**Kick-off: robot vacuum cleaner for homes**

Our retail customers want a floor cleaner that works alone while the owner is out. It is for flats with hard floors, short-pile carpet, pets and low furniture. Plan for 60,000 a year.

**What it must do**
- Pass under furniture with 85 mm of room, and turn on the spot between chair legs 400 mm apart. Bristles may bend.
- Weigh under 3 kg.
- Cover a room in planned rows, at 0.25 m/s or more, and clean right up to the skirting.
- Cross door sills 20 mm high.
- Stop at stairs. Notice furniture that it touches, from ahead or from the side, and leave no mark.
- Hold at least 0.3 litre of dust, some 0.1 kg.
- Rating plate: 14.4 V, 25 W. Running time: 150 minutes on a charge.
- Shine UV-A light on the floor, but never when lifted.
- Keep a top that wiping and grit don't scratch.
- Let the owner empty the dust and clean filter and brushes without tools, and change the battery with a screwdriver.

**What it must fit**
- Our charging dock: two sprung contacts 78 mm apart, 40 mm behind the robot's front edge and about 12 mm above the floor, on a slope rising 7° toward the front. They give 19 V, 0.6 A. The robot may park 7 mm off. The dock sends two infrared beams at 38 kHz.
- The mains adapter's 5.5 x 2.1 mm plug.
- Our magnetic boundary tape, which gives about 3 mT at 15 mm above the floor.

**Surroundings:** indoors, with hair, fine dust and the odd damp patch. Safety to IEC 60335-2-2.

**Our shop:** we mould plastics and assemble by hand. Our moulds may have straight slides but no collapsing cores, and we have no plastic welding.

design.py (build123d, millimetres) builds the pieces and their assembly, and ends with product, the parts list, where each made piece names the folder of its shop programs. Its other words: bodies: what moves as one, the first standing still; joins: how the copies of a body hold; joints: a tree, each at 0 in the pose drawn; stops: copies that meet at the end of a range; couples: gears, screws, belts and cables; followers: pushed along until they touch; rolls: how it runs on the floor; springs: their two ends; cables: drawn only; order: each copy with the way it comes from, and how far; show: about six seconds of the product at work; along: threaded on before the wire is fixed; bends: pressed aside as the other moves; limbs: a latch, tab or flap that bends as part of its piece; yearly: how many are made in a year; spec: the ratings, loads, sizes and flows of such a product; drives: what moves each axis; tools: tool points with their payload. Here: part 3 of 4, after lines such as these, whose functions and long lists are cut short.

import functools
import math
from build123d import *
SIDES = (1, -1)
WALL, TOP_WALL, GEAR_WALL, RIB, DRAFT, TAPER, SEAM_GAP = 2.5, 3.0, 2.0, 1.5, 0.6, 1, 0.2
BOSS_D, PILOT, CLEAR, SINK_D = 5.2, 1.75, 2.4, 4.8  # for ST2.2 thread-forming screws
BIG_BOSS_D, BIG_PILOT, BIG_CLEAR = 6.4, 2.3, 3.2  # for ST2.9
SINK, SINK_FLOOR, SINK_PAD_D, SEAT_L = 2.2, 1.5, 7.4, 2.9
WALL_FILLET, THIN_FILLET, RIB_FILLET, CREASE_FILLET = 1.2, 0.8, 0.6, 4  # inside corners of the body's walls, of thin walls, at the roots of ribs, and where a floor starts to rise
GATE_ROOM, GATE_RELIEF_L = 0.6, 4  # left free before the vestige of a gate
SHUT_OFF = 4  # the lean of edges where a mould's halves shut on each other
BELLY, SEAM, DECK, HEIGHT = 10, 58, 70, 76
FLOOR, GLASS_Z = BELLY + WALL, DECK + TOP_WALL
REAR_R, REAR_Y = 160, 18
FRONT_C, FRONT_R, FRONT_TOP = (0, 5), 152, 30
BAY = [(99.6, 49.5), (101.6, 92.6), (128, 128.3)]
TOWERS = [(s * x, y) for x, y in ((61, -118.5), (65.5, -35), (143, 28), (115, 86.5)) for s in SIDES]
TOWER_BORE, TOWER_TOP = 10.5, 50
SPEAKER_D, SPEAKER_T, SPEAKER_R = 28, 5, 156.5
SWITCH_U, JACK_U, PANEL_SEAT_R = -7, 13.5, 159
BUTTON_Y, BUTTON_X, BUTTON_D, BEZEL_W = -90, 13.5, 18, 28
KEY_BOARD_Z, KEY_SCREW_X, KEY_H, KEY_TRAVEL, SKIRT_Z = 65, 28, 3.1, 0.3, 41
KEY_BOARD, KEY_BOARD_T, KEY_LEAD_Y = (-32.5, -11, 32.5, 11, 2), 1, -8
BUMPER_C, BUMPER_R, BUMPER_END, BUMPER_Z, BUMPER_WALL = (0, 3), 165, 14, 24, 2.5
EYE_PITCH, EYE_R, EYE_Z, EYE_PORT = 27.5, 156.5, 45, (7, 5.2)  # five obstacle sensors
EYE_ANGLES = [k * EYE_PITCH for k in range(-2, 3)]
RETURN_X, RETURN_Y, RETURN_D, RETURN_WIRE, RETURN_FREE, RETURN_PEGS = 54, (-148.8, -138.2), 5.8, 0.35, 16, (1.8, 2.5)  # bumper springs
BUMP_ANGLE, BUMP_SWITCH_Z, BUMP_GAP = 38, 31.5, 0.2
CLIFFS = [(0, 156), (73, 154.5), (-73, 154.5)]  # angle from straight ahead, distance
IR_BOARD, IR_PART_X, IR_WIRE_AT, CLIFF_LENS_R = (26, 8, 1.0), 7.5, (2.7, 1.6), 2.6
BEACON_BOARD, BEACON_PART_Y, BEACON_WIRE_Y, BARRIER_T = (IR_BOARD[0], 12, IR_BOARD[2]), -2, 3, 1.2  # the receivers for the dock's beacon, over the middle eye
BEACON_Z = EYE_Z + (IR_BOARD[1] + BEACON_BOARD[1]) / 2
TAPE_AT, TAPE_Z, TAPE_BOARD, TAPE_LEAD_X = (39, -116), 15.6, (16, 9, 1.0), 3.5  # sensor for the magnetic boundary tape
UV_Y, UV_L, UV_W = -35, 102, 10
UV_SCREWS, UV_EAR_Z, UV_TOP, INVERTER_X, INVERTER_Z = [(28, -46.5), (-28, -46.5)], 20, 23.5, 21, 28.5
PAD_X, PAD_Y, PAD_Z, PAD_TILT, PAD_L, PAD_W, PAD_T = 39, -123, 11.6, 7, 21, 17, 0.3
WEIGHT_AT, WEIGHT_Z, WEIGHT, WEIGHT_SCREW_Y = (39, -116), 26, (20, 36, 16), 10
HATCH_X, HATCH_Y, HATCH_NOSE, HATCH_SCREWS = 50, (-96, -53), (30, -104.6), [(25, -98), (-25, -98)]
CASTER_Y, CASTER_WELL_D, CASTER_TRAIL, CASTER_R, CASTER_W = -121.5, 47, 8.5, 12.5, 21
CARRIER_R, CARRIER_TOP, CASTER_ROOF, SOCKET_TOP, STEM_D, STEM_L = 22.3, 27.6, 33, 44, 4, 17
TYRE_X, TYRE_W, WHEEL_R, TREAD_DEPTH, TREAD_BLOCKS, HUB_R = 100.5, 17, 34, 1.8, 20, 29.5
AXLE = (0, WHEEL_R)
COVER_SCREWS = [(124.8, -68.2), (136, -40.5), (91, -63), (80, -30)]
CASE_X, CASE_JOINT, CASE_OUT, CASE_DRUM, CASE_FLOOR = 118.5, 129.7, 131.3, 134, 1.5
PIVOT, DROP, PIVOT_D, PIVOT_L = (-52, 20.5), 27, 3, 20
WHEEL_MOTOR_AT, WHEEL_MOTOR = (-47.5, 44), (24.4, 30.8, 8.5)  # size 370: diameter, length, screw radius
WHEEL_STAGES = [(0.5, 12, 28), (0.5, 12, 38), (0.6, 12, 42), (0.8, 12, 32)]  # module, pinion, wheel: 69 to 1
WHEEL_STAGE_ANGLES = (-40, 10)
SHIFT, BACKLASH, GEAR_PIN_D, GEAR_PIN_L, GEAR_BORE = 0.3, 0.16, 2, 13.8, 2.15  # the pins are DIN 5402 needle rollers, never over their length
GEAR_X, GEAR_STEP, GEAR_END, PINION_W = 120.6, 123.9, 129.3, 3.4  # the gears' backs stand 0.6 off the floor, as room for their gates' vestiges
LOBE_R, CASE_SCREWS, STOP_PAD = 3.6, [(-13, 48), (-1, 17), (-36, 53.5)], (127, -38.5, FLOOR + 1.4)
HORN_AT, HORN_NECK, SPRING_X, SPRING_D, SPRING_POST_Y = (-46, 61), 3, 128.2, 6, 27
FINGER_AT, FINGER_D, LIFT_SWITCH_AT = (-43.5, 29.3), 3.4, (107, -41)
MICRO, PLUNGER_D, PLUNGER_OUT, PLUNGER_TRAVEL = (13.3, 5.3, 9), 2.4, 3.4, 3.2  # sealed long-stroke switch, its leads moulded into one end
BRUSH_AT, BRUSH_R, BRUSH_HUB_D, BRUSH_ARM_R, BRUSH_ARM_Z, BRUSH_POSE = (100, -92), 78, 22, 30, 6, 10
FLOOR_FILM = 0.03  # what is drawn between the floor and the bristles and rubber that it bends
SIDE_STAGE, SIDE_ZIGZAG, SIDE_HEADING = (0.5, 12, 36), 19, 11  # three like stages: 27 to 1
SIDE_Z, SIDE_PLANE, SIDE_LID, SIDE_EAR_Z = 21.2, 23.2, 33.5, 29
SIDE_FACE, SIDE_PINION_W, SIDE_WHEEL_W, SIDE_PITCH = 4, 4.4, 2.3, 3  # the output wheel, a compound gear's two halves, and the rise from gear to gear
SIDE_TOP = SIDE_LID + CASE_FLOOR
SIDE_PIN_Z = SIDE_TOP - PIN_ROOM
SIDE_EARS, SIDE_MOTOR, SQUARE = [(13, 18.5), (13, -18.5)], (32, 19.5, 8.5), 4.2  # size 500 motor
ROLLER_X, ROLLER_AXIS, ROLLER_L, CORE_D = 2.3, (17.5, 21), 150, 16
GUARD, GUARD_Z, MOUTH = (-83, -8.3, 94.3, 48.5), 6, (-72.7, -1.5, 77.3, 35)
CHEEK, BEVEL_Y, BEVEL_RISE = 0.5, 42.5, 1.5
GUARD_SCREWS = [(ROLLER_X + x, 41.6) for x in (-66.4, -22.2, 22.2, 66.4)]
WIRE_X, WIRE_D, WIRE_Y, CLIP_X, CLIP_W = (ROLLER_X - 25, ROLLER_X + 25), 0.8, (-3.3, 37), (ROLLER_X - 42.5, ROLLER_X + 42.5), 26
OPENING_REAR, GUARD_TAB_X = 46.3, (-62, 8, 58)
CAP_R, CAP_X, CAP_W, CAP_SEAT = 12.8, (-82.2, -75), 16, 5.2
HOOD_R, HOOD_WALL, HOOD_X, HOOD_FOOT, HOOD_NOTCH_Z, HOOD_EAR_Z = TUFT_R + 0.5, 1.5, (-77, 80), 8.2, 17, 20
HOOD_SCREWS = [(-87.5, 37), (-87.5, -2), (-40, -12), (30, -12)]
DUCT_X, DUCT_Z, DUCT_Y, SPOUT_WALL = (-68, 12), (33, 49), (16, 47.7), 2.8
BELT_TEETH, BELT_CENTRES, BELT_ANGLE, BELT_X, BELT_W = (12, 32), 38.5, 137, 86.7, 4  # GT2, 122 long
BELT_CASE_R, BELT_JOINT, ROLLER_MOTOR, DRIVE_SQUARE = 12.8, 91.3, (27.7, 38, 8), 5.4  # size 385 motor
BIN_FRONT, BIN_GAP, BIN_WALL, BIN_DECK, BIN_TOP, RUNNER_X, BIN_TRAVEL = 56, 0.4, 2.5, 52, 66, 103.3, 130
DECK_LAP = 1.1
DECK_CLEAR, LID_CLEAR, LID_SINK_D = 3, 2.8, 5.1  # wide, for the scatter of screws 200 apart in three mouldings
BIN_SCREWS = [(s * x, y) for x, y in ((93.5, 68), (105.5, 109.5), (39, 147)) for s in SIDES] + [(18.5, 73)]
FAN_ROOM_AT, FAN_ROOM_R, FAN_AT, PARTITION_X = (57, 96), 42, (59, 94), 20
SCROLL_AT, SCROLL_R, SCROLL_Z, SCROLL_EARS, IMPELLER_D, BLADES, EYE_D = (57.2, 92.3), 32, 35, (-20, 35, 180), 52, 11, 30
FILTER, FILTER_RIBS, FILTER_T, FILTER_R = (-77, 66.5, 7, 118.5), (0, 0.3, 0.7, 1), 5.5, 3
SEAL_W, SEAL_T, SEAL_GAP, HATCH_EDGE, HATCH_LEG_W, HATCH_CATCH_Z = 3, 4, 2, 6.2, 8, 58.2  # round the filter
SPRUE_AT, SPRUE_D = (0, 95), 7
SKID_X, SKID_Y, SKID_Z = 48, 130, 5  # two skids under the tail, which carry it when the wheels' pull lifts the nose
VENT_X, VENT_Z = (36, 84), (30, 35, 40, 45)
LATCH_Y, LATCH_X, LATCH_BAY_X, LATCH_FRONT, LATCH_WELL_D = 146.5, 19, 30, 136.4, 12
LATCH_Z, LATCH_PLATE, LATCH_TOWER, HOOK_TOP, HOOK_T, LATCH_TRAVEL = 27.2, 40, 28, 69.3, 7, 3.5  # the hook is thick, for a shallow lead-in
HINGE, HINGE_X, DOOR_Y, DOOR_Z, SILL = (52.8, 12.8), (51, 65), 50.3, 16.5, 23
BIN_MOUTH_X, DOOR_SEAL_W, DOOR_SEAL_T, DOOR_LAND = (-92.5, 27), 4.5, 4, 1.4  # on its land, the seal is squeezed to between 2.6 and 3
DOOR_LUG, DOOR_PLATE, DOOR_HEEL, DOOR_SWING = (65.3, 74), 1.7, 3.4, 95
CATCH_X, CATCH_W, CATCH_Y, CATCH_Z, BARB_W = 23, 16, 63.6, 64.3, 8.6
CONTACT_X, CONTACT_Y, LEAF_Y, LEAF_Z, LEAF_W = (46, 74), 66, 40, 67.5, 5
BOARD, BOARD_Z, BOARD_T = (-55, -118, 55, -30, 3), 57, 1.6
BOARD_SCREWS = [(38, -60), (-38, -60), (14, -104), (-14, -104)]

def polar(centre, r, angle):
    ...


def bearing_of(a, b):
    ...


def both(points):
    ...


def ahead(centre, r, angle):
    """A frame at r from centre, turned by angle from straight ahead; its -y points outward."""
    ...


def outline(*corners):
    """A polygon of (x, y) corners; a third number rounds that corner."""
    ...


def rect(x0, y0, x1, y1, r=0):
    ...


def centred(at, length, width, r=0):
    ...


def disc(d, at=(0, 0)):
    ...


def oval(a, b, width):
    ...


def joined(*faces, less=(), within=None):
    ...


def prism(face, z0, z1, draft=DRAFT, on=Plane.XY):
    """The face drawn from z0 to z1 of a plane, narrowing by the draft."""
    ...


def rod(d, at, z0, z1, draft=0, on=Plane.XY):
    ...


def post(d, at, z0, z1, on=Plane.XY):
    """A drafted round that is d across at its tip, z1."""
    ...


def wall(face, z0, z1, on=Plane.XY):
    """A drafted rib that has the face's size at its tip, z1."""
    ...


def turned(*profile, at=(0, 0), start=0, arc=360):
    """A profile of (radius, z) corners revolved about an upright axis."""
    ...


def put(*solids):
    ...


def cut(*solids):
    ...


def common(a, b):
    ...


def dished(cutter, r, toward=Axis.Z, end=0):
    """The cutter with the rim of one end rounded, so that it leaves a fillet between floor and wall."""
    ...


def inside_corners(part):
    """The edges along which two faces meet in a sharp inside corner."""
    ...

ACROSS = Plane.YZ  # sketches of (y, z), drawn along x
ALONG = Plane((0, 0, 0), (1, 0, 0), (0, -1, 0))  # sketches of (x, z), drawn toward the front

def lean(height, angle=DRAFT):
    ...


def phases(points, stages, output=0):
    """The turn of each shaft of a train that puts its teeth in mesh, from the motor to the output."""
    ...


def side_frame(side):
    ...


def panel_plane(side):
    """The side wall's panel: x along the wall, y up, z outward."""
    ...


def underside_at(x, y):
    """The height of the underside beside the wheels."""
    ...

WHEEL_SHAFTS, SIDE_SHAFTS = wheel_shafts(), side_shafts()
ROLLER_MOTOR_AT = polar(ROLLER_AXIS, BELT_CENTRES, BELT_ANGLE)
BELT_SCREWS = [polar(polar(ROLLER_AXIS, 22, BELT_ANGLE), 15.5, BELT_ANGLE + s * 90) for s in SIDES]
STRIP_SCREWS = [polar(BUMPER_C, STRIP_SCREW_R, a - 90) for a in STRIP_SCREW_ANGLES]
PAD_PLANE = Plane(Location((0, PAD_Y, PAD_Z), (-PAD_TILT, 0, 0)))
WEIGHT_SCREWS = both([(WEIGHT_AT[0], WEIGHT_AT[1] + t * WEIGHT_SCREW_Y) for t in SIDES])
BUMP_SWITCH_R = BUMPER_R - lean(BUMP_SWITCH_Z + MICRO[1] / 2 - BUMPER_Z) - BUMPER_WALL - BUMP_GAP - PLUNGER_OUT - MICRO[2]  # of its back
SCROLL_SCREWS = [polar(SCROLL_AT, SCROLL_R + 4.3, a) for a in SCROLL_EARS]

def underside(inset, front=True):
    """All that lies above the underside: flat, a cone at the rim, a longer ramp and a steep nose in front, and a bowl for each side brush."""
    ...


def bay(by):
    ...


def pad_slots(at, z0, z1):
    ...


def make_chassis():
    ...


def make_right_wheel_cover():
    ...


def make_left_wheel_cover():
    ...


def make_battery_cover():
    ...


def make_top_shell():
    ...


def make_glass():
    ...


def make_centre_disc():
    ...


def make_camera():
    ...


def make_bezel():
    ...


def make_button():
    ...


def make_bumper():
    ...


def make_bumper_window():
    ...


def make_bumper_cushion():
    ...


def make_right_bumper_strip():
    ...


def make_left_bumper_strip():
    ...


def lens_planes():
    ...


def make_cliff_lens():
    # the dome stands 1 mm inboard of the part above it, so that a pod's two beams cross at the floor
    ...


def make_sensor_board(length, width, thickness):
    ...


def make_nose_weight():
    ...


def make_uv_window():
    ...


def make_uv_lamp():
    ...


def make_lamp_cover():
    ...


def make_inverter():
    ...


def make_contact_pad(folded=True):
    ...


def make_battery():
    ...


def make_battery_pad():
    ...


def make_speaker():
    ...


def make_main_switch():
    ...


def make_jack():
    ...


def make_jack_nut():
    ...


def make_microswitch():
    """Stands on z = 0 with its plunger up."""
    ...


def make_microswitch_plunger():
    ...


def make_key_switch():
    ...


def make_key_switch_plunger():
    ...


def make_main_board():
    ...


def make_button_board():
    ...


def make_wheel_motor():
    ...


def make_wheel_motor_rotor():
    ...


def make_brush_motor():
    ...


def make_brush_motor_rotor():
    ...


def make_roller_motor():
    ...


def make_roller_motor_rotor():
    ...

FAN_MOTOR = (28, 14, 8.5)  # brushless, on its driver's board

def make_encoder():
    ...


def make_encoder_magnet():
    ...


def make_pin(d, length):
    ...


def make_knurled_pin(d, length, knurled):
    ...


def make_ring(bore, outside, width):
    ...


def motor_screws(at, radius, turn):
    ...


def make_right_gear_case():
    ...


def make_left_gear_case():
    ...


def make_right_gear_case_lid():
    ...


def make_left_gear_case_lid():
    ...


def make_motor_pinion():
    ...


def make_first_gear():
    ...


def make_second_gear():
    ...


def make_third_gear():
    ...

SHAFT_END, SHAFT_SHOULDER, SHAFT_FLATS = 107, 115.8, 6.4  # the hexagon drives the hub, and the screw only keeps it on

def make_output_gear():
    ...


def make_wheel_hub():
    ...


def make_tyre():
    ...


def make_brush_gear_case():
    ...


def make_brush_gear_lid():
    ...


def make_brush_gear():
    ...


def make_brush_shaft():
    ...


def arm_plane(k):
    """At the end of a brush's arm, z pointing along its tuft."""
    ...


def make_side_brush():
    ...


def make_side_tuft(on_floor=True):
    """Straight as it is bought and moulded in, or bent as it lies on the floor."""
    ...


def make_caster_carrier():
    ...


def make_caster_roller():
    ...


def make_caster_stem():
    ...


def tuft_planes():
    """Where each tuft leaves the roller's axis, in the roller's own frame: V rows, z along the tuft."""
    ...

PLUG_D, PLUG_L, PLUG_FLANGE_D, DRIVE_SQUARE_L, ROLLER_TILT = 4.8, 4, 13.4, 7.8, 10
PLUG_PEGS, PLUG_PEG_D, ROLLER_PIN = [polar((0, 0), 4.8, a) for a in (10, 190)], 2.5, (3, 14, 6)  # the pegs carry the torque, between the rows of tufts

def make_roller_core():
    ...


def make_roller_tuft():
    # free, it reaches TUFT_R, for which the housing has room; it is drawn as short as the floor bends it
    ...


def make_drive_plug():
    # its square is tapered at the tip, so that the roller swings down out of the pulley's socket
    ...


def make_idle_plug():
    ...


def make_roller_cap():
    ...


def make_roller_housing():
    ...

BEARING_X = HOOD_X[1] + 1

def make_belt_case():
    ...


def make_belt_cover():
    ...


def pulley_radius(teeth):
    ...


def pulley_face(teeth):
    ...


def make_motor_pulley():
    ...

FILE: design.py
def make_roller_pulley():
    end, shoulder = HOOD_X[1] - 0.6 - BELT_X, BEARING_X + 5 - BELT_X
    with BuildPart() as pulley:
        put(prism(pulley_face(BELT_TEETH[1]), -0.2, BELT_W + 0.2, 0), rod(12.6, (0, 0), shoulder, 0), rod(10.1, (0, 0), end, 0))
        cut(prism(centred((0, 0), DRIVE_SQUARE + 0.45, DRIVE_SQUARE + 0.45, 0.6), end, ROLLER_X + ROLLER_L / 2 + DRIVE_SQUARE_L + 0.4 - BELT_X), rod(14.6, (0, 0), BELT_W + 1, 1.4, 1), rod(7, (0, 0), 2, 0.3))
    return pulley.part


def belt_loop(by):
    (small, big), turn = (pulley_radius(z) + by for z in BELT_TEETH), math.degrees(math.acos((pulley_radius(BELT_TEETH[1]) - pulley_radius(BELT_TEETH[0])) / BELT_CENTRES))
    ends = [(ROLLER_AXIS, big, 1), (ROLLER_MOTOR_AT, small, 1), (ROLLER_MOTOR_AT, small, -1), (ROLLER_AXIS, big, -1)]
    return joined(disc(2 * big, ROLLER_AXIS), disc(2 * small, ROLLER_MOTOR_AT), outline(*(polar(at, r, BELT_ANGLE + s * turn) for at, r, s in ends)))


def make_belt():
    with BuildPart() as belt:
        put(prism(belt_loop(0.65), BELT_X, BELT_X + BELT_W, 0, ACROSS))
        cut(prism(belt_loop(0.01), BELT_X - 1, BELT_JOINT, 0, ACROSS))  # its teeth lie in the pulleys' grooves
    return belt.part


GUARD_TOP, SCRAPER_T, CLIP_Y, CLIP_TOP = GUARD_Z + 2, 1.2, 41.7, 22
BAR_Z, SCRAPER_TIP = GUARD_TOP + SCRAPER_T, (MOUTH[3] - 4, FLOOR_FILM)


def clip_width(x):
    return prism(centred((x, OPENING_REAR), CLIP_W - 3, 20), GUARD_Z, CLIP_TOP + 1, SHUT_OFF)


def cap_notch(floor):
    """The roller's cap lies here"""
    return prism(centred((GUARD[0] + 1, ROLLER_AXIS[0]), 4, 20), floor, FLOOR + 1, -SHUT_OFF)


def make_guard():
    x0, y0, x1, y1 = GUARD
    with BuildPart() as guard:
        put(prism(rect(*GUARD, 1.5), BELLY - 0.1, GUARD_Z - CHEEK, 12), prism(rect(x0, y0, x1, OPENING_REAR - 0.3, 1.5), BELLY - 0.1, FLOOR, 0))
        # the end cheeks stand proud of the two bars, and the rear edge is bevelled
        cut(prism(rect(MOUTH[0] - 0.8, y0 - 1, MOUTH[2] + 0.8, y1 + 1), 0, GUARD_Z, 0))
        cut(prism(outline((BEVEL_Y - 6, GUARD_Z - BEVEL_RISE), (y1, GUARD_Z - BEVEL_RISE), (y1, GUARD_Z + BEVEL_RISE)), x0 - 1, x1 + 1, 0, ACROSS))
        cut(dished(prism(rect(x0 + 1.6, y0 + 1.2, x1 - 1.3, OPENING_REAR - 1.7, THIN_FILLET), FLOOR + 1, GUARD_TOP, 1), RIB_FILLET - 0.1), prism(rect(*MOUTH), GUARD_Z - 1, FLOOR, 0))
        cut(cap_notch(GUARD_TOP))
        put(*(prism(outline((y0 + 1.15, FLOOR - 0.5), (y0 + 1.1, FLOOR + 0.2), (y0 + 0.6, FLOOR + 1.5), (y0 - 0.3, FLOOR + 1.5), (y0 - 0.9, FLOOR + 1), (y0 - 0.9, FLOOR + 0.15), (y0, FLOOR + 0.15), (y0, FLOOR - 0.5)), x - 5, x + 5, 0, ACROSS) for x in GUARD_TAB_X))  # hooks that it swings shut on
        # two U-shaped clips, each with a finger lip between two barbs
        out = OPENING_REAR - 0.1
        loop = outline((CLIP_Y, GUARD_Z + 1), (CLIP_Y + 0.17, CLIP_TOP, 2), (out - 0.17, CLIP_TOP, 2), (out, GUARD_Z + 1), (out - 1.1, GUARD_Z + 1), (out - 1.27, CLIP_TOP - 1.1, 0.9), (CLIP_Y + 1.27, CLIP_TOP - 1.1, 0.9), (CLIP_Y + 1.1, GUARD_Z + 1))
        barb = outline((out - 0.5, FLOOR + 0.05), (out + 0.8, FLOOR + 0.05), (out + 0.8, FLOOR + 0.4), (out - 0.5, FLOOR + 3.2))
        for x in CLIP_X:
            cut(prism(rect(x - CLIP_W / 2, CLIP_Y + 1.1, x + CLIP_W / 2, y1 + 1), GUARD_Z - 1, FLOOR + 1, 0))
            put(common(prism(loop, x - CLIP_W, x + CLIP_W, 0, ACROSS), clip_width(x)))
            put(prism(rect(x - 7.5, out - 0.6, x + 7.5, y1 + 0.6, 0.8), GUARD_Z + 1, GUARD_Z + 3.2, 0), *(prism(barb, x + s * 7.8, x + s * 10.7, 0, ACROSS) for s in SIDES))
        put(*(rod(SINK_PAD_D - 0.6, at, GUARD_TOP - 0.5, BAR_Z - 0.1) for at in GUARD_SCREWS))
        cut(*(rod(SINK_D - 0.2, at, GUARD_Z - 1, GUARD_Z + 1.8) for at in GUARD_SCREWS), *(rod(CLEAR, at, GUARD_Z, FLOOR) for at in GUARD_SCREWS))
        cut(*(rod(WIRE_D + 0.2, (x, y), GUARD_Z - 1, FLOOR) for x in WIRE_X for y in WIRE_Y))
    return guard.part


WIRE_Z, WIRE_BEND, CLINCH_Z, CLINCH_L, CLINCH_BEND = GUARD_Z - 0.9, 1.2, GUARD_TOP + WIRE_D / 2 + 0.05, 2, 0.6
WIRE_END = CLINCH_Z + CLINCH_L - (2 - math.pi / 2) * CLINCH_BEND


def make_guard_wire(clinched=True):
    """A staple whose ends are clinched over behind the guard."""
    ends = [[(y + CLINCH_L, CLINCH_Z), (y, CLINCH_Z)] if clinched else [(y, WIRE_END)] for y in WIRE_Y]
    with BuildPart() as wire:
        with BuildLine(Plane.YZ) as path:
            FilletPolyline(*ends[0], (WIRE_Y[0], WIRE_Z), (WIRE_Y[1], WIRE_Z), *ends[1][::-1], radius=[CLINCH_BEND, WIRE_BEND, WIRE_BEND, CLINCH_BEND] if clinched else WIRE_BEND)
        with BuildSketch(Plane(path.wire() @ 0, z_dir=path.wire() % 0)):
            Circle(WIRE_D / 2)
        sweep(path=path.line)
    return wire.part


def make_scraper():
    edge = MOUTH[3] - 0.1
    lip = outline((CLIP_Y - 0.3, GUARD_TOP), (CLIP_Y - 0.3, BAR_Z), (edge - 0.6, BAR_Z), polar(SCRAPER_TIP, 0.85, 160), SCRAPER_TIP, (edge, GUARD_TOP))
    with BuildPart() as scraper:
        put(prism(lip, MOUTH[0] + 0.3, MOUTH[2] - 0.3, 0, ACROSS))
        cut(*(rod(SINK_PAD_D - 0.3, at, GUARD_TOP - 0.1, FLOOR) for at in GUARD_SCREWS), *(prism(rect(x - 0.7, 20, x + 0.7, edge - 0.9), 0, FLOOR, 0) for x in WIRE_X))
        cut(*(prism(rect(x - 0.7, WIRE_Y[1] - 0.8, x + 0.7, WIRE_Y[1] + CLINCH_L + 0.5), 0, FLOOR, 0) for x in WIRE_X))
    return scraper.part


def make_scraper_bar():
    # clamps the scraper; its upright closes the roller's chamber behind
    x0, x1, y, top = HOOD_X[0] + HOOD_WALL + 0.4, HOOD_X[1] - HOOD_WALL - GATE_ROOM, ROLLER_AXIS[0] + HOOD_R, HOOD_NOTCH_Z - 0.1
    with BuildPart() as bar:
        put(prism(rect(x0, MOUTH[3] + 2.6, x1, CLIP_Y - 0.3), BAR_Z - 0.1, BAR_Z + 2.2, 0), wall(rect(x0 + 0.1, y + 0.1, x1 - 0.1, y + 1.3), BAR_Z + 1, top))
        put(*(post(BOSS_D - 0.6, at, BAR_Z - 0.1, top) for at in GUARD_SCREWS))
        cut(*(rod(PILOT + 0.15, at, top, BAR_Z - 1, TAPER) for at in GUARD_SCREWS))
    return bar.part

# The bin

def bin_outline(by, front=BIN_FRONT):
    return joined(bay(-BIN_GAP - by), within=joined(disc(2 * (REAR_R - by)), within=rect(-200, front + by, 200, 200)))


@functools.cache
def bin_hull(inset):
    return common(prism(bin_outline(inset - lean(inset)), SEAM + inset, 5), underside(inset, False))


def latch_bay(by):
    return rect(-LATCH_BAY_X - by, LATCH_FRONT - 0.5 - by, LATCH_BAY_X + by, 175, 6 + by)


def partition(by):
    return joined(disc(2 * (FAN_ROOM_R + by), FAN_ROOM_AT), rect(PARTITION_X - by, FAN_ROOM_AT[1], 140, 175), rect(FAN_ROOM_AT[0] - 26 - by, 30, 140, FAN_ROOM_AT[1] + 1))


def vent_cuts():
    return [prism(oval((VENT_X[0], z), (VENT_X[1], z), 2.6), -REAR_R, -128, DRAFT, ALONG).cut(rod(2 * (REAR_R - BIN_WALL - 1), (0, 0), 0, SEAM)) for z in VENT_Z]


def bin_boss(at, d):
    """A screw's boss, drawn out into the wall where one stands close."""
    x, y = at
    if y > LATCH_FRONT:
        return disc(d, at)
    way = bearing_of(at, FAN_ROOM_AT) if abs(x) < PARTITION_X else 90 - math.copysign(90 + 36 * (y > BAY[1][1]), x)
    return oval(at, polar(at, 1.4 if abs(x) < PARTITION_X else 4.5, way), d)


def bin_notches():
    """The mouth behind the door, and the finger hole over the latch."""
    return [prism(rect(BIN_MOUTH_X[0], BIN_FRONT - 1, BIN_MOUTH_X[1], BIN_FRONT + 4), SEAM + 1, SILL),
            prism(rect(-LATCH_X, REAR_R - 5.5, LATCH_X, REAR_R + 2), SEAM + 1, LATCH_PLATE - LATCH_TRAVEL - 2.5)]


def make_bin():
    latch, mid = (0, LATCH_Y), bin_hull(BIN_WALL / 2)
    with BuildPart() as tub:
        put(bin_hull(0))
        cut(bin_hull(BIN_WALL))
        bay_wall = wall(latch_bay(1.2), BELLY, BIN_DECK).cut(prism(latch_bay(0), BIN_DECK, BELLY))
        fan_wall = wall(partition(0), BELLY, BIN_DECK).cut(prism(partition(-1.2), BIN_DECK, BELLY), prism(latch_bay(0.6), SEAM, 0, 0))
        guides = [prism(rect(s * (LATCH_X + 0.1), LATCH_FRONT - 1, s * (LATCH_X + 2.1), REAR_R), BELLY, BIN_DECK) for s in SIDES]
        stops = [wall(rect(s * (LATCH_X + 1), LATCH_Y - 0.6, s * (LATCH_X - 3), LATCH_Y + 0.6), BELLY, LATCH_Z - LATCH_TRAVEL) for s in SIDES]
        bosses = [prism(bin_boss(at, BOSS_D + 1), BELLY, BIN_DECK, TAPER) for at in BIN_SCREWS]
        teeth = [wall(rect(x - 0.5, BIN_FRONT + 1, x + 0.5, BIN_FRONT + 5.5), BELLY, DOOR_Z) for x in range(-88, 30, 10)]
        put(*(common(s, mid) for s in [bay_wall, fan_wall, *guides, *bosses, rod(LATCH_WELL_D + 3, latch, BELLY, LATCH_TOWER, TAPER)]))
        fillet(inside_corners(tub).filter_by_position(Axis.Z, BELLY, BIN_DECK - 1), THIN_FILLET)
        put(*(common(s, mid) for s in [*stops, *teeth]))
        knuckle = outline((HINGE[0] - 2.7, BELLY, 2.6), (BIN_FRONT + 1, BELLY), (BIN_FRONT + 1, HINGE[1] + 2.7), (HINGE[0] - 2.7, HINGE[1] + 2.7, 2.6))
        put(*(prism(knuckle, s * HINGE_X[0], s * HINGE_X[1], 0, ACROSS) for s in SIDES))
        # skids under the tail, sloped at both ends to ride over a sill
        skid = outline((SKID_Y - 16, BELLY + 1), (SKID_Y - 3, SKID_Z, 6), (SKID_Y + 3, SKID_Z, 6), (SKID_Y + 18, SKID_Z + 15))
        put(*(common(prism(skid, x - 3, x + 3, 0, ACROSS).cut(mid), wall(rect(x - RIB / 2, SKID_Y - 20, x + RIB / 2, SKID_Y + 20), BELLY + 12, SKID_Z - 1)) for x in (SKID_X, -SKID_X)))
        cut(prism(joined(bin_outline(BIN_WALL - DECK_LAP), less=[latch_bay(0.6)]), SEAM + 0.5, BIN_DECK))  # the deck laps onto this ledge
        cut(*bin_notches(), *vent_cuts(), rod(SPRUE_D, SPRUE_AT, BELLY - 1, BELLY + 0.3).cut(rod(SPRUE_D - 2, SPRUE_AT, BELLY - 2, BELLY + 1)))
        cut(dished(rod(LATCH_WELL_D, latch, BELLY, LATCH_TOWER - 1.8, TAPER), THIN_FILLET, end=-1), rod(5.9, latch, BELLY, SEAM), *(rod(2.15, HINGE, s * (HINGE_X[0] + 1.2), s * (HINGE_X[1] + 1), 0, ACROSS) for s in SIDES))
        cut(*(rod(PILOT + 0.15, at, BIN_DECK, BIN_DECK - 8.5, TAPER) for at in BIN_SCREWS), *(rod(3.4, at, BELLY - 1, BIN_DECK - 11.5, TAPER) for at in BIN_SCREWS))
    return tub.part


def filter_outline(by):
    x0, y0, x1, y1 = FILTER
    return rect(x0 - by, y0 - by, x1 + by, y1 + by, FILTER_R + by)


FAN_LEAD_AT = (84, 63)


def make_bin_deck():
    # parts the dust room and the fan from the clean room under the lid
    top = BIN_DECK + BIN_WALL
    with BuildPart() as deck:
        plan = joined(bin_outline(BIN_WALL - DECK_LAP + 0.2), less=[latch_bay(0), joined(latch_bay(0.8), less=[bin_outline(BIN_WALL + 0.2)])])
        put(prism(plan, BIN_DECK, top, 0), wall(filter_outline(SEAL_GAP + 2), BIN_DECK + 1, BIN_TOP - 6))
        put(prism(rect(BIN_MOUTH_X[0] + 0.15, BIN_FRONT, BIN_MOUTH_X[1] - 0.15, BIN_FRONT + BIN_WALL + 0.6), BIN_DECK, SEAM), *(post(BOSS_D - 0.4, at, BIN_DECK + 1, BIN_DECK + 7) for at in SCROLL_SCREWS))
        cut(prism(filter_outline(SEAL_GAP), BIN_TOP - 6, top), prism(filter_outline(0.3), top + 1, FRAME_Z))
        cut(prism(filter_outline(-2), BIN_DECK - 1, top, 0), rod(EYE_D, FAN_AT, BIN_DECK - 1, top + 1), rod(3.6, FAN_LEAD_AT, BIN_DECK - 1, top + 1))
        cut(*(rod(DECK_CLEAR, at, BIN_DECK - 1, top + 1) for at in BIN_SCREWS), *(rod(PILOT, at, BIN_DECK - 1, BIN_DECK + 6) for at in SCROLL_SCREWS))
    return deck.part


FRAME_Z, FRAME_T, MESH_T = BIN_DECK + 1.2, 1.6, 0.5


def filter_ribs():
    return [[low + 2 + (high - low - 4) * share for share in FILTER_RIBS] for low, high in (FILTER[0::2], FILTER[1::2])]


def make_filter_frame():
    xs, ys = filter_ribs()
    with BuildPart() as frame:
        put(prism(filter_outline(0), FRAME_Z, FRAME_Z + FRAME_T, 0))
        cut(*(prism(rect(x0 + 1, y0 + 1, x1 - 1, y1 - 1, 1), BIN_DECK, SEAM, 0) for x0, x1 in zip(xs, xs[1:]) for y0, y1 in zip(ys, ys[1:])))
    return frame.part


def make_filter_mesh():
    with BuildPart() as mesh:
        put(prism(filter_outline(0), FRAME_Z + FRAME_T, FRAME_Z + FRAME_T + MESH_T, 0))
    return mesh.part


def make_filter():
    (x0, y0, x1, y1), z, pleats = FILTER, FRAME_Z + FRAME_T + MESH_T, 20
    folds = [(x0 + 1 + (x1 - x0 - 2) * k / (2 * pleats), z + (FILTER_T - 1.4) * (k % 2)) for k in range(2 * pleats + 1)]
    with BuildPart() as hepa:
        put(prism(filter_outline(0), z, z + FILTER_T, 0))
        cut(prism(filter_outline(-2), z - 1, z + FILTER_T + 1, 0))
        put(prism(outline(*((x, h + 0.1) for x, h in folds), *((x, h + 1.2) for x, h in folds[::-1])), -y0 - 1, -y1 + 1, 0, ALONG))
    return hepa.part


SEAL_Z = FRAME_Z + FRAME_T + MESH_T + 0.5


def make_filter_seal():
    # a foam band round the filter, squeezed by a third in the deck's well
    with BuildPart() as seal:
        put(prism(filter_outline(SEAL_W), SEAL_Z, SEAL_Z + SEAL_T, 0))
        cut(prism(filter_outline(0), SEAL_Z - 1, BIN_TOP, 0))
    return seal.part


def filter_ends():
    """A frame at the middle of each end of the filter, its x pointing outward."""
    x0, y0, x1, y1 = FILTER
    return [flat((x, (y0 + y1) / 2), 0, turn) for x, turn in ((x1, 0), (x0, 180))]


def make_bin_lid():
    under, deck = BIN_TOP - WALL, BIN_DECK + BIN_WALL
    with BuildPart() as lid:
        put(prism(bin_outline(0), SEAM, BIN_TOP))
        put(*(prism(rect(s * (BAY[0][0] - 1.6), BIN_FRONT + 0.5, s * RUNNER_X, BAY[1][1], 0.8), SEAM + 0.05, SEAM + 2, 0) for s in SIDES))
        cut(prism(bin_outline(BIN_WALL), SEAM - 1, under))
        # wall round the latch, sunk screw seats, and the rebate for the filter's hatch
        room = prism(bin_outline(BIN_WALL + 0.3), SEAM, deck, TAPER).fuse(prism(bin_outline(BIN_WALL / 2), SEAM, BIN_TOP, 0))
        pads = [prism(bin_boss(at, LID_SINK_D + 3), under + 0.5, deck, TAPER) for at in BIN_SCREWS]
        put(*(common(s, room) for s in [prism(latch_bay(1.6), under + 0.5, deck).cut(prism(latch_bay(0.2), deck, under + 0.5)), *pads]), prism(filter_outline(HATCH_EDGE + 1.5), under + 0.5, under - 0.6, 0))
        nail, leg = [(sum(FILTER[0::2]) / 2 + s * 8, FILTER[3] + HATCH_EDGE + 1) for s in SIDES], HATCH_LEG_W / 2
        put(prism(oval(*nail, 7), under + 0.5, under - 1, 0), *(end * wall(rect(HATCH_EDGE + 0.05, -leg - 1.5, HATCH_EDGE + 1.4, leg + 1.5), under, HATCH_CATCH_Z) for end in filter_ends()))
        put(prism(rect(CATCH_X - CATCH_W / 2 - 2, BIN_FRONT + 1, CATCH_X + CATCH_W / 2 + 2, CATCH_Y + 7), under + 0.5, under - 1.2, 0))
        cut(*(rod(LID_SINK_D, at, BIN_TOP + 1, deck + SINK_FLOOR, TAPER) for at in BIN_SCREWS), *(rod(LID_CLEAR, at, BIN_DECK, BIN_TOP) for at in BIN_SCREWS))
        cut(prism(rect(CATCH_X - CATCH_W / 2 - 0.5, BIN_FRONT - 1, CATCH_X + CATCH_W / 2 + 0.5, CATCH_Y + 5.4), BIN_TOP + 1, CATCH_Z, 0), prism(rect(CATCH_X - 6, CATCH_Y, CATCH_X + 6, CATCH_Y + 4.6), BIN_TOP, CATCH_Z - 0.7, 0))
        cut(prism(filter_outline(HATCH_EDGE), BIN_TOP + 1, BIN_TOP - 1.6, 0), prism(filter_outline(SEAL_W + 0.1), BIN_TOP, SEAM, 0), prism(oval(*nail, 4), BIN_TOP + 1, under + 0.3, 0))
        cut(*(end * prism(rect(0, -leg - 0.2, HATCH_EDGE, leg + 0.2), BIN_TOP, under - 1, 0) for end in filter_ends()))
        cut(prism(rect(-LATCH_X + 5.7, LATCH_FRONT + 0.1, LATCH_X - 5.7, LATCH_FRONT + HOOK_T + 0.3), SEAM, BIN_TOP + 1, 0), *(s for x in CONTACT_X for s in pad_slots((x, CONTACT_Y), SEAM, BIN_TOP + 1)))
    return lid.part


def make_filter_hatch():
    under, (x0, y0, x1, y1) = BIN_TOP - 1.6, FILTER
    out, z = HATCH_EDGE - 0.15, HATCH_CATCH_Z + 0.1
    leg = outline((out - 1.2, under + 0.5), (out, under + 0.5), (out, under), (out + 0.07, z - 0.07), (out + 0.65, z - 0.65), (out + 0.65, z - 0.9), (out, z - 2.4), (out - 1.08, z - 2.4))
    with BuildPart() as hatch:
        put(prism(filter_outline(out), under, BIN_TOP, 0))
        snap = common(prism(leg, -HATCH_LEG_W, HATCH_LEG_W, 0, ALONG), prism(centred((out, 0), 6, HATCH_LEG_W), under + 0.5, BIN_DECK, SHUT_OFF))
        put(*(end * snap for end in filter_ends()))  # snap under the lid
        put(*(prism(centred((x, y), 12, 1.3), under + 0.5, FRAME_Z + FRAME_T + MESH_T + FILTER_T, TAPER) for x in (x0 + 14, x1 - 14) for y in (y0 + 0.8, y1 - 0.8)))  # hold the filter down
    return hatch.part


def scroll_outline(by):
    """Off the impeller's centre, so that the channel widens clockwise from the tongue."""
    x, y = SCROLL_AT
    return joined(disc(2 * (SCROLL_R + by), SCROLL_AT), rect(x - 21 - by, y, x + 7 + by, y + SCROLL_R + 4))


def make_fan_scroll():
    (x, y), floor = SCROLL_AT, SCROLL_Z + CASE_FLOOR
    with BuildPart() as scroll:
        put(prism(scroll_outline(1.5), BIN_DECK, SCROLL_Z), *(prism(oval(at, polar(SCROLL_AT, SCROLL_R, a), 6), BIN_DECK, BIN_DECK - 2, 0) for at, a in zip(SCROLL_SCREWS, SCROLL_EARS)))
        cut(dished(prism(joined(scroll_outline(0), rect(x - 21, y, x + 7, y + SCROLL_R + 8)), BIN_DECK, floor), THIN_FILLET))
        cut(rod(6.3, FAN_AT, SCROLL_Z - 1, floor + 1), *(rod(2.7, at, SCROLL_Z - 1, floor + 1) for at in motor_screws(FAN_AT, FAN_MOTOR[2], 0)), *(rod(CLEAR, at, BIN_DECK - 3, SEAM) for at in SCROLL_SCREWS))
    return scroll.part


def make_impeller():
    r, top = IMPELLER_D / 2, BIN_DECK - 1 - SCROLL_Z - 4.2
    bow = lambda by: joined(disc(2 * (17 + by), (11, 14)), less=[disc(2 * (17 - by), (11, 14))], within=joined(disc(2 * r - 0.6), less=[disc(23)], within=rect(3, -10, 40, 14)))
    with BuildPart() as impeller:
        put(turned((0, 0), (r, 0), (r, 1.3), (3.6, 1.3), (2.6, 6.8), (0, 6.8)))
        put(*(Rot(0, 0, 360 * k / BLADES) * prism(bow(0.72), 1, top, TAPER) for k in range(BLADES)))
        cut(rod(2.24, (0, 0), -1, 8))
    return impeller.part


def make_bin_latch():
    latch, top = (0, LATCH_Y), LATCH_PLATE
    plan = lambda by: joined(disc(2 * (REAR_R - BIN_WALL - 0.9 - by)), within=rect(-LATCH_X + 0.2 + by, LATCH_FRONT + by, LATCH_X - 0.2 - by, 200))
    hook = outline((LATCH_FRONT, top - 1), (LATCH_FRONT + HOOK_T, top - 1), (LATCH_FRONT + HOOK_T - 0.3, HOOK_TOP), (LATCH_FRONT + HOOK_T - 0.9, HOOK_TOP), (LATCH_FRONT + 0.3, BIN_TOP))
    with BuildPart() as button:
        put(prism(plan(0), LATCH_Z, top))
        fillet(button.edges().filter_by_position(Axis.Z, LATCH_Z + 1, top - 1), WALL_FILLET)
        cut(prism(plan(1.4), LATCH_Z, top - 1.8))
        fillet(inside_corners(button), THIN_FILLET)
        put(common(prism(hook, -LATCH_X, LATCH_X, 0, ACROSS), prism(rect(-LATCH_X + 5.8, LATCH_FRONT + 0.1, LATCH_X - 5.8, LATCH_Y), top - 1, HOOK_TOP)), post(5.4, latch, top - 1, LATCH_TOWER - 1.8))
        fillet(inside_corners(button).filter_by(lambda edge: (edge @ 0.5).Y > LATCH_FRONT + HOOK_T - 1), RIB_FILLET - 0.1)
        hollow = prism(rect(-LATCH_X + 7.2, LATCH_FRONT + 1.4, LATCH_X - 7.2, LATCH_FRONT + HOOK_T - 1.4, RIB_FILLET), LATCH_Z, HOOK_TOP)
        cut(common(hollow, Pos(0, 0, -2) * prism(hook, -LATCH_X, LATCH_X, 0, ACROSS)))  # cores the hook from below
        put(*(prism(oval((-12, y), (12, y), 1.4), top - 0.5, top + 0.6, 0) for y in (LATCH_Y + 1, LATCH_Y + 4, LATCH_Y + 7)))
        cut(rod(BIG_PILOT + 0.15, latch, LATCH_TOWER - 1.8, top - 1.5, TAPER))
    return button.part


GASKET_W, GASKET_T, FLAP, FLAP_T = 4.5, 4, (DUCT_X[0] - 2, DUCT_Z[0] - 2, DUCT_X[1] + 2, DUCT_Z[1] + 5, 2), 0.5


def inlet_size(by):
    return DUCT_X[0] - by, DUCT_Z[0] - by, DUCT_X[1] + by, DUCT_Z[1] + by, 2 + by


def inlet(by):
    return rect(*inlet_size(by))


def make_bin_door():
    x, back = BAY[0][0] - BIN_GAP - 0.5, BIN_FRONT - 0.1
    face = lambda by: rect(-x + by, DOOR_Z + by, x - by, SEAM + 3 - by, 2.5 - by)
    lug = outline((DOOR_Y, HINGE[1] - DOOR_HEEL), (HINGE[0] - 0.6, HINGE[1] - 2.7), (HINGE[0] + 2.5, HINGE[1] - 2.3, 2.2), (HINGE[0] + 2.5, DOOR_Z + 1), (DOOR_Y, DOOR_Z + 1))
    with BuildPart() as door:
        put(prism(face(0), -back, -DOOR_Y, DRAFT, ALONG), *(prism(lug, s * DOOR_LUG[0], s * DOOR_LUG[1], 0, ACROSS) for s in SIDES))
        cut(dished(prism(face(1.5), -back, -DOOR_Y - DOOR_PLATE, DRAFT, ALONG), THIN_FILLET, Axis.Y), prism(inlet(0), -back, -DOOR_Y + 1, 0, ALONG))
        land = joined(rect(1 - x, DOOR_Z + 1, BIN_MOUTH_X[1] + DOOR_SEAL_W, SEAM + 2, 1.5), less=[rect(*door_seal_size(0))])  # for the seal
        put(prism(land, -DOOR_Y - 1, -DOOR_Y - DOOR_PLATE - DOOR_LAND, 0, ALONG))
        # the catch: a tongue over the lid, whose barb drops into a groove
        ear = rect(CATCH_X - CATCH_W / 2, SEAM + 2, CATCH_X + CATCH_W / 2, BIN_TOP - 0.3)
        barb = outline((CATCH_Y + 0.05, CATCH_Z + 0.4), (CATCH_Y + 0.05, CATCH_Z - 0.5), (CATCH_Y + 0.5, CATCH_Z - 0.5), (CATCH_Y + 2.2, CATCH_Z + 0.4))
        put(prism(ear, -DOOR_Y, -DOOR_Y - DOOR_PLATE, 0, ALONG), prism(barb, CATCH_X - BARB_W / 2, CATCH_X + BARB_W / 2, 0, ACROSS))
        put(prism(rect(CATCH_X - CATCH_W / 2, CATCH_Z + 0.05, CATCH_X + CATCH_W / 2, BIN_TOP - 0.3), -DOOR_Y - DOOR_PLATE, -CATCH_Y - 2.4, DRAFT, ALONG))
        cut(prism(rect(CATCH_X - 5.2, CATCH_Z - 1.4, CATCH_X + 5.2, CATCH_Z + 0.05), -DOOR_Y + 1, -DOOR_Y - DOOR_PLATE, 0, ALONG))
        cut(*(rod(2.02, HINGE, s * (DOOR_LUG[0] - 1), s * (DOOR_LUG[1] + 1), 0, ACROSS) for s in SIDES))
    return door.part


def door_seal_size(by):
    return BIN_MOUTH_X[0] - by, SILL - 0.4 - by, BIN_MOUTH_X[1] + by, SEAM - 3.2 + by, 0.6 + by


def make_door_seal():
    # a foam frame in the door's hollow, all round the bin's mouth; above, it lies over the joint of deck and lid
    back = -DOOR_Y - DOOR_PLATE - DOOR_LAND
    with BuildPart() as seal:
        put(prism(rect(*door_seal_size(DOOR_SEAL_W)), back, back - DOOR_SEAL_T, 0, ALONG))
        cut(prism(rect(*door_seal_size(0)), back + 1, back - DOOR_SEAL_T - 1, 0, ALONG))
    return seal.part


def make_inlet_gasket():
    with BuildPart() as gasket:
        put(prism(inlet(GASKET_W), -DOOR_Y, GASKET_T - DOOR_Y, 0, ALONG))
        cut(prism(inlet(0), -DOOR_Y - 1, GASKET_T + 1 - DOOR_Y, 0, ALONG))
    return gasket.part


def make_inlet_flap():
    with BuildPart() as flap:
        put(prism(rect(*FLAP), -DOOR_Y - DOOR_PLATE, -DOOR_Y - DOOR_PLATE - FLAP_T, 0, ALONG))
    return flap.part


LEAF_T, LEAF_BEND, LEAF_ROOT, LEAF_KNEE, LEAF_TIP, LEAF_TAIL, LEAF_LEAD_IN = 0.3, 1, LEAF_Y - 9, 50, 64, 4.5, 30
LEAF_HOLES, LEAF_DROP = [(CLEAR, LEAF_Y), (1.8, LEAF_Y + 5), (1.4, LEAF_Y - 6.5)], LEAF_Z - LEAF_T - BIN_TOP - PAD_T + 0.05  # screw, peg and wire


def make_bin_contact():
    """A leaf, screwed under the top shell, whose tip bears on the bin's pad."""
    z = LEAF_Z - LEAF_T / 2
    tip = (LEAF_TIP, z - LEAF_DROP)
    with BuildPart() as leaf:
        with BuildSketch(Plane.YZ):
            with BuildLine():
                FilletPolyline((LEAF_ROOT, z), (LEAF_KNEE, z), tip, polar(tip, LEAF_TAIL, LEAF_LEAD_IN), radius=LEAF_BEND + LEAF_T / 2)
                offset(amount=LEAF_T / 2, side=Side.BOTH, kind=Kind.INTERSECTION)
            make_face()
        extrude(amount=LEAF_W / 2, both=True)
        cut(*(rod(d, (0, y), z - 1, DECK) for d, y in LEAF_HOLES))
    return leaf.part


WHEEL_SPRING_Y = (HORN_AT[0] - HORN_NECK + 0.1, SPRING_POST_Y + 2.15)  # the tips of its eyes, which go round the horn's neck and the post
LATCH_SPRING_Z = (LATCH_TOWER, LATCH_PLATE - 1.8)
# wire, outside diameter and fitted length
WHEEL_SPRING = (0.7, SPRING_D, WHEEL_SPRING_Y[1] - WHEEL_SPRING_Y[0])
BUMPER_SPRING = (RETURN_WIRE, RETURN_D, RETURN_Y[1] - RETURN_Y[0])
LATCH_SPRING = (0.6, 8.5, LATCH_SPRING_Z[1] - LATCH_SPRING_Z[0])


def make_coil(wire, d, length):
    return make_ring(d - 2 * wire, d, length)


# Places

def on_x(side, x, at, turn=0):
    """On the line (y, z) = at, at x to that side, with z pointing outward."""
    return ACROSS.location * Location((*at, side * x), (0, 0, turn)) * Rot(0 if side > 0 else 180, 0, 0)


def flat(at, z, turn=0):
    return Location((*at, z), (0, 0, turn))


def upturned(at, z, turn=0):
    return flat(at, z, turn) * Rot(180, 0, 0)


def cover_screws(side):
    return [upturned((side * x, y), underside_at(x, y) + SINK) for x, y in COVER_SCREWS]


def brush_turn(side):
    """The first arm's direction in the frame of the brush's drive."""
    return -90 + side * BRUSH_POSE - 120 * (side > 0) - (90 + side * (90 - SIDE_HEADING))


def side_place(side, shaft, z):
    return side_frame(side) * flat(SIDE_SHAFTS[shaft], z, phases(SIDE_SHAFTS, [SIDE_STAGE] * 3, brush_turn(side))[shaft])


def wheel_place(side, shaft, x):
    return on_x(side, x, WHEEL_SHAFTS[shaft], phases(WHEEL_SHAFTS, WHEEL_STAGES)[shaft])


def bump_switch(side):
    return ahead(BUMPER_C, BUMP_SWITCH_R, side * BUMP_ANGLE).location * Location((0, 0, BUMP_SWITCH_Z + MICRO[1] / 2), (90, 0, 0))


def eye_place(angle, z=EYE_Z):
    return ahead(BUMPER_C, EYE_R, angle).location * Location((0, IR_BOARD[2], z), (90, 0, 0))


ROLLER_PLACE = on_x(1, ROLLER_X, ROLLER_AXIS)
WHEEL_MOTORS = [on_x(s, CASE_X, WHEEL_MOTOR_AT, WHEEL_STAGE_ANGLES[0]) for s in SIDES]
BRUSH_MOTORS = [side_frame(s) * upturned(SIDE_SHAFTS[0], SIDE_TOP, SIDE_ZIGZAG) for s in SIDES]
ROLLER_MOTOR_PLACE, FAN_MOTOR_PLACE = on_x(1, HOOD_X[1], ROLLER_MOTOR_AT, BELT_ANGLE), flat(FAN_AT, SCROLL_Z)
SWITCHES = [flat((s * LIFT_SWITCH_AT[0], LIFT_SWITCH_AT[1]), FLOOR) for s in SIDES] + [bump_switch(s) for s in SIDES]
KEYS = [flat((s * BUTTON_X, BUTTON_Y), KEY_BOARD_Z + KEY_BOARD_T) for s in SIDES]
CLIFF_PLACES = [ahead(FRONT_C, r, a).location * upturned((0, 0), FRONT_TOP + IR_BOARD[2]) for a, r in CLIFFS]
TAPE_PLACE = upturned(TAPE_AT, TAPE_Z + TAPE_BOARD[2])
PANEL = panel_plane(-1).location
IDLE_BEARING_X = CAP_X[1] - CAP_SEAT

# The screws of each size, by what they hold
SCREWS = {
    "Screw ST2.2x4.5": {"contacts": [upturned((x, LEAF_Y), LEAF_Z - LEAF_T) for x in CONTACT_X]},
    "Screw ST2.2x6.5": {
        "right cover": cover_screws(1), "left cover": cover_screws(-1), "battery cover": [upturned(at, BELLY + SINK) for at in HATCH_SCREWS],
        "strips": [upturned(at, BUMPER_Z - 1.2) for at in both(STRIP_SCREWS)], "scraper": [upturned(at, GUARD_Z + 1.8) for at in GUARD_SCREWS],
        "housing": [flat(at, HOOD_EAR_Z + 2) for at in HOOD_SCREWS], "lamp cover": [flat(at, UV_EAR_Z + 1.8) for at in UV_SCREWS],
        "inverter": [flat((s * INVERTER_X, UV_Y), INVERTER_Z + 1.6) for s in SIDES], "main board": [flat(at, BOARD_Z + BOARD_T) for at in BOARD_SCREWS],
        "scroll": [upturned(at, BIN_DECK - 2) for at in SCROLL_SCREWS], "button board": [upturned((s * KEY_SCREW_X, BUTTON_Y), KEY_BOARD_Z) for s in SIDES]},
    "Screw ST2.2x9.5": {
        **{f"{name} case": [on_x(s, CASE_OUT, at) for at in CASE_SCREWS] for s, name in zip(SIDES, ("right", "left"))},
        "bin lid": [flat(at, BIN_DECK + BIN_WALL + SINK_FLOOR) for at in BIN_SCREWS]},
    "Screw ST2.2x13": {"brush drives": [side_frame(s) * flat(at, SIDE_TOP) for s in SIDES for at in SIDE_EARS]},
    "Screw ST2.2x19": {"belt case": [on_x(1, BELT_JOINT + 1.4, at) for at in BELT_SCREWS]},
    "Screw ST2.9x9.5": {
        **{f"{name} hub": [on_x(s, SHAFT_END - 1.8, AXLE) * Rot(180, 0, 0)] for s, name in zip(SIDES, ("right", "left"))},
        "latch": [upturned((0, LATCH_Y), LATCH_TOWER - 2.3)], "shell": [upturned(at, TOWER_TOP - WALL) for at in TOWERS]},
    "Screw ST2.9x25": {"weights": [flat(at, WEIGHT_Z + WEIGHT[2]) for at in WEIGHT_SCREWS]},
    "Screw M3x5": {f"{name} wheel motor": [m * flat((0, t * WHEEL_MOTOR[2]), CASE_FLOOR) for t in SIDES] for m, name in zip(WHEEL_MOTORS, ("right", "left"))},
    "Screw M2.5x5": {
        **{f"{name} brush motor": [m * flat((0, t * SIDE_MOTOR[2]), CASE_FLOOR) for t in SIDES] for m, name in zip(BRUSH_MOTORS, ("right", "left"))},
        "roller motor": [ROLLER_MOTOR_PLACE * flat((0, t * ROLLER_MOTOR[2]), CASE_FLOOR) for t in SIDES],
        "fan motor": [FAN_MOTOR_PLACE * flat((0, t * FAN_MOTOR[2]), CASE_FLOOR) for t in SIDES]},
}


def screw_places(size):
    return [place for places in SCREWS[size].values() for place in places]


def screws(group):
    """The names of the screws that hold one thing."""
    size = next(size for size, groups in SCREWS.items() if group in groups)
    held = [name for name, places in SCREWS[size].items() for _ in places]
    return [f"{size}-{k + 1}" for k, name in enumerate(held) if name == group]


def copies(piece, places):
    return [place * piece for place in places]


if __name__ == "__main__":
    assembly = Compound(children=[
        Location() * make_chassis(),  # Chassis-1
        Location() * make_top_shell(),  # Top shell-1
        Location() * make_glass(),  # Glass top-1
        Location() * make_centre_disc(),  # Centre disc-1
        Location() * make_camera(),  # Camera-1
        Location() * make_bezel(),  # Bezel-1
        *copies(make_button(), [flat((s * BUTTON_X, BUTTON_Y), 0) for s in SIDES]),  # Button
        flat((0, BUTTON_Y), KEY_BOARD_Z) * make_button_board(),  # Button board-1
        *copies(make_key_switch(), KEYS),  # Key switch
        *copies(make_key_switch_plunger(), KEYS),  # Key switch plunger
        Location() * make_bumper(),  # Bumper-1
        Location() * make_bumper_window(),  # Bumper window-1
        Location() * make_bumper_cushion(),  # Bumper cushion-1
        Location() * make_right_bumper_strip(),  # Right bumper strip-1
        Location() * make_left_bumper_strip(),  # Left bumper strip-1
        *copies(make_coil(*BUMPER_SPRING), [Location((s * RETURN_X, RETURN_Y[1], FRONT_TOP), (90, 0, 0)) for s in SIDES]),  # Bumper spring
        *copies(make_microswitch(), SWITCHES),  # Microswitch
        *copies(make_microswitch_plunger(), SWITCHES),  # Microswitch plunger
        *copies(make_cliff_lens(), [on.location for on in lens_planes()]),  # Cliff lens
        *copies(make_sensor_board(*IR_BOARD), CLIFF_PLACES + [eye_place(a) for a in EYE_ANGLES]),  # Infrared board
        eye_place(0, BEACON_Z) * make_sensor_board(*BEACON_BOARD),  # Beacon board-1
        TAPE_PLACE * make_sensor_board(*TAPE_BOARD),  # Tape sensor board-1
        *copies(make_nose_weight(), [flat(at, WEIGHT_Z) for at in both([WEIGHT_AT])]),  # Nose weight
        Location() * make_uv_window(),  # UV window-1
        Location() * make_uv_lamp(),  # UV lamp-1
        Location() * make_lamp_cover(),  # Lamp cover-1
        Location() * make_inverter(),  # Lamp inverter-1
        *copies(make_contact_pad(), [PAD_PLANE.location * Pos(s * PAD_X, 0) for s in SIDES] + [upturned((x, CONTACT_Y), BIN_TOP) for x in CONTACT_X]),  # Contact pad
        Location() * make_battery(),  # Battery-1
        Location() * make_battery_pad(),  # Battery pad-1
        Location() * make_battery_cover(),  # Battery cover-1
        flat((0, 0), BOARD_Z) * make_main_board(),  # Main board-1
        panel_plane(1).location * Pos(0, 0, SPEAKER_R - SPEAKER_T - 0.1) * make_speaker(),  # Speaker-1
        PANEL * Pos(SWITCH_U, 0, PANEL_SEAT_R) * make_main_switch(),  # Main switch-1
        PANEL * Pos(JACK_U, 0, PANEL_SEAT_R - 0.8) * make_jack(),  # Charging jack-1
        PANEL * Pos(JACK_U, 0, PANEL_SEAT_R - 4.9) * make_jack_nut(),  # Jack nut-1
        Location() * make_right_wheel_cover(),  # Right wheel cover-1
        Location() * make_left_wheel_cover(),  # Left wheel cover-1
        Location() * make_right_gear_case(),  # Right gear case-1
        Location() * make_left_gear_case(),  # Left gear case-1
        Location() * make_right_gear_case_lid(),  # Right gear case lid-1
        Location() * make_left_gear_case_lid(),  # Left gear case lid-1

        *copies(make_knurled_pin(PIVOT_D, PIVOT_L, 2.4), [on_x(s, CASE_X - 3.8 + PIVOT_L, PIVOT) * Rot(180, 0, 0) for s in SIDES]),  # Pivot pin
        *copies(make_pin(GEAR_PIN_D, GEAR_PIN_L), [wheel_place(s, k, CASE_X) for s in SIDES for k in (1, 2, 3)] + [side_place(s, k, SIDE_PIN_Z) for s in SIDES for k in (1, 2)]),  # Gear pin
        *copies(make_wheel_motor(), WHEEL_MOTORS),  # Wheel motor
        *copies(make_wheel_motor_rotor(), WHEEL_MOTORS),  # Wheel motor rotor
        *copies(make_encoder(), WHEEL_MOTORS),  # Encoder
        *copies(make_encoder_magnet(), WHEEL_MOTORS),  # Encoder magnet
        *copies(make_motor_pinion(), [wheel_place(s, 0, GEAR_X - 0.1) for s in SIDES] + [side_place(s, 0, SIDE_LID - 0.2) * Rot(180, 0, 0) for s in SIDES]),  # Motor pinion
        *copies(make_first_gear(), [wheel_place(s, 1, GEAR_X) for s in SIDES]),  # First gear
        *copies(make_second_gear(), [wheel_place(s, 2, GEAR_X) for s in SIDES]),  # Second gear
        *copies(make_third_gear(), [wheel_place(s, 3, GEAR_X) for s in SIDES]),  # Third gear
        *copies(make_output_gear(), [wheel_place(s, 4, GEAR_X) for s in SIDES]),  # Output gear
        *copies(make_ring(8, 11, 4), [wheel_place(s, 4, CASE_X - 2.4) for s in SIDES]),  # Axle bush
        *copies(make_wheel_hub(), [wheel_place(s, 4, TYRE_X) for s in SIDES]),  # Wheel hub
        *copies(make_tyre(), [wheel_place(s, 4, TYRE_X) for s in SIDES]),  # Tyre
        *copies(make_coil(*WHEEL_SPRING), [Location((s * SPRING_X, WHEEL_SPRING_Y[1], HORN_AT[1]), (90, 0, 0)) for s in SIDES]),  # Wheel spring
        *copies(make_brush_gear_case(), map(side_frame, SIDES)),  # Brush gear case
        *copies(make_brush_gear_lid(), map(side_frame, SIDES)),  # Brush gear lid
        *copies(make_brush_motor(), BRUSH_MOTORS),  # Brush motor
        *copies(make_brush_motor_rotor(), BRUSH_MOTORS),  # Brush motor rotor
        *copies(make_brush_gear(), [side_place(s, k, SIDE_PLANE + (2 - k) * SIDE_PITCH) for s in SIDES for k in (1, 2)]),  # Brush gear
        *copies(make_brush_shaft(), [side_place(s, 3, 0) for s in SIDES]),  # Brush shaft
        *copies(make_side_brush(), [side_place(s, 3, 0) for s in SIDES]),  # Side brush
        *copies(make_side_tuft(), [side_place(s, 3, 0) * arm_plane(k).location for s in SIDES for k in range(3)]),  # Side tuft
        flat((0, CASTER_Y), 0) * make_caster_carrier(),  # Caster carrier-1
        flat((0, CASTER_Y), SOCKET_TOP + 0.2) * make_caster_stem(),  # Caster stem-1
        on_x(1, 0, (CASTER_Y + CASTER_TRAIL, CASTER_R)) * make_caster_roller(),  # Caster roller-1
        on_x(1, -15, (CASTER_Y + CASTER_TRAIL, CASTER_R)) * make_pin(2, 30),  # Caster axle-1
        Location() * make_roller_housing(),  # Roller housing-1
        ROLLER_PLACE * make_roller_core(),  # Roller core-1
        *copies(make_roller_tuft(), [ROLLER_PLACE * on.location for on in tuft_planes()]),  # Roller tuft
        on_x(1, ROLLER_L / 2 + ROLLER_X, ROLLER_AXIS) * make_drive_plug(),  # Drive plug-1
        on_x(-1, ROLLER_L / 2 - ROLLER_X, ROLLER_AXIS) * make_idle_plug(),  # Idle plug-1
        on_x(1, IDLE_BEARING_X - 0.4, ROLLER_AXIS) * make_knurled_pin(*ROLLER_PIN),  # Roller pin-1
        on_x(1, CAP_X[0], ROLLER_AXIS) * make_roller_cap(),  # Roller cap-1
        on_x(1, IDLE_BEARING_X, ROLLER_AXIS) * make_ring(3, 5.2, 4),  # Idle bearing inner ring-1
        on_x(1, IDLE_BEARING_X, ROLLER_AXIS) * make_ring(5.7, 10, 4),  # Idle bearing outer ring-1
        on_x(1, BEARING_X, ROLLER_AXIS) * make_ring(10, 12.9, 5),  # Drive bearing inner ring-1
        on_x(1, BEARING_X, ROLLER_AXIS) * make_ring(13.4, 19, 5),  # Drive bearing outer ring-1
        Location() * make_belt_case(),  # Belt case-1
        Location() * make_belt_cover(),  # Belt cover-1
        ROLLER_MOTOR_PLACE * make_roller_motor(),  # Roller motor-1
        ROLLER_MOTOR_PLACE * make_roller_motor_rotor(),  # Roller motor rotor-1
        on_x(1, BELT_X, ROLLER_MOTOR_AT) * make_motor_pulley(),  # Motor pulley-1
        on_x(1, BELT_X, ROLLER_AXIS) * make_roller_pulley(),  # Roller pulley-1
        Location() * make_belt(),  # Belt-1
        Location() * make_guard(),  # Guard-1
        *copies(make_guard_wire(), [Pos(x, 0, 0) for x in WIRE_X]),  # Guard wire
        Location() * make_scraper(),  # Scraper-1
        Location() * make_scraper_bar(),  # Scraper bar-1
        Location() * make_bin(),  # Bin-1
        Location() * make_bin_deck(),  # Bin deck-1
        Location() * make_bin_lid(),  # Bin lid-1
        Location() * make_filter_hatch(),  # Filter hatch-1
        Location() * make_filter_frame(),  # Filter frame-1
        Location() * make_filter_mesh(),  # Filter mesh-1
        Location() * make_filter(),  # Fine filter-1
        Location() * make_filter_seal(),  # Filter seal-1
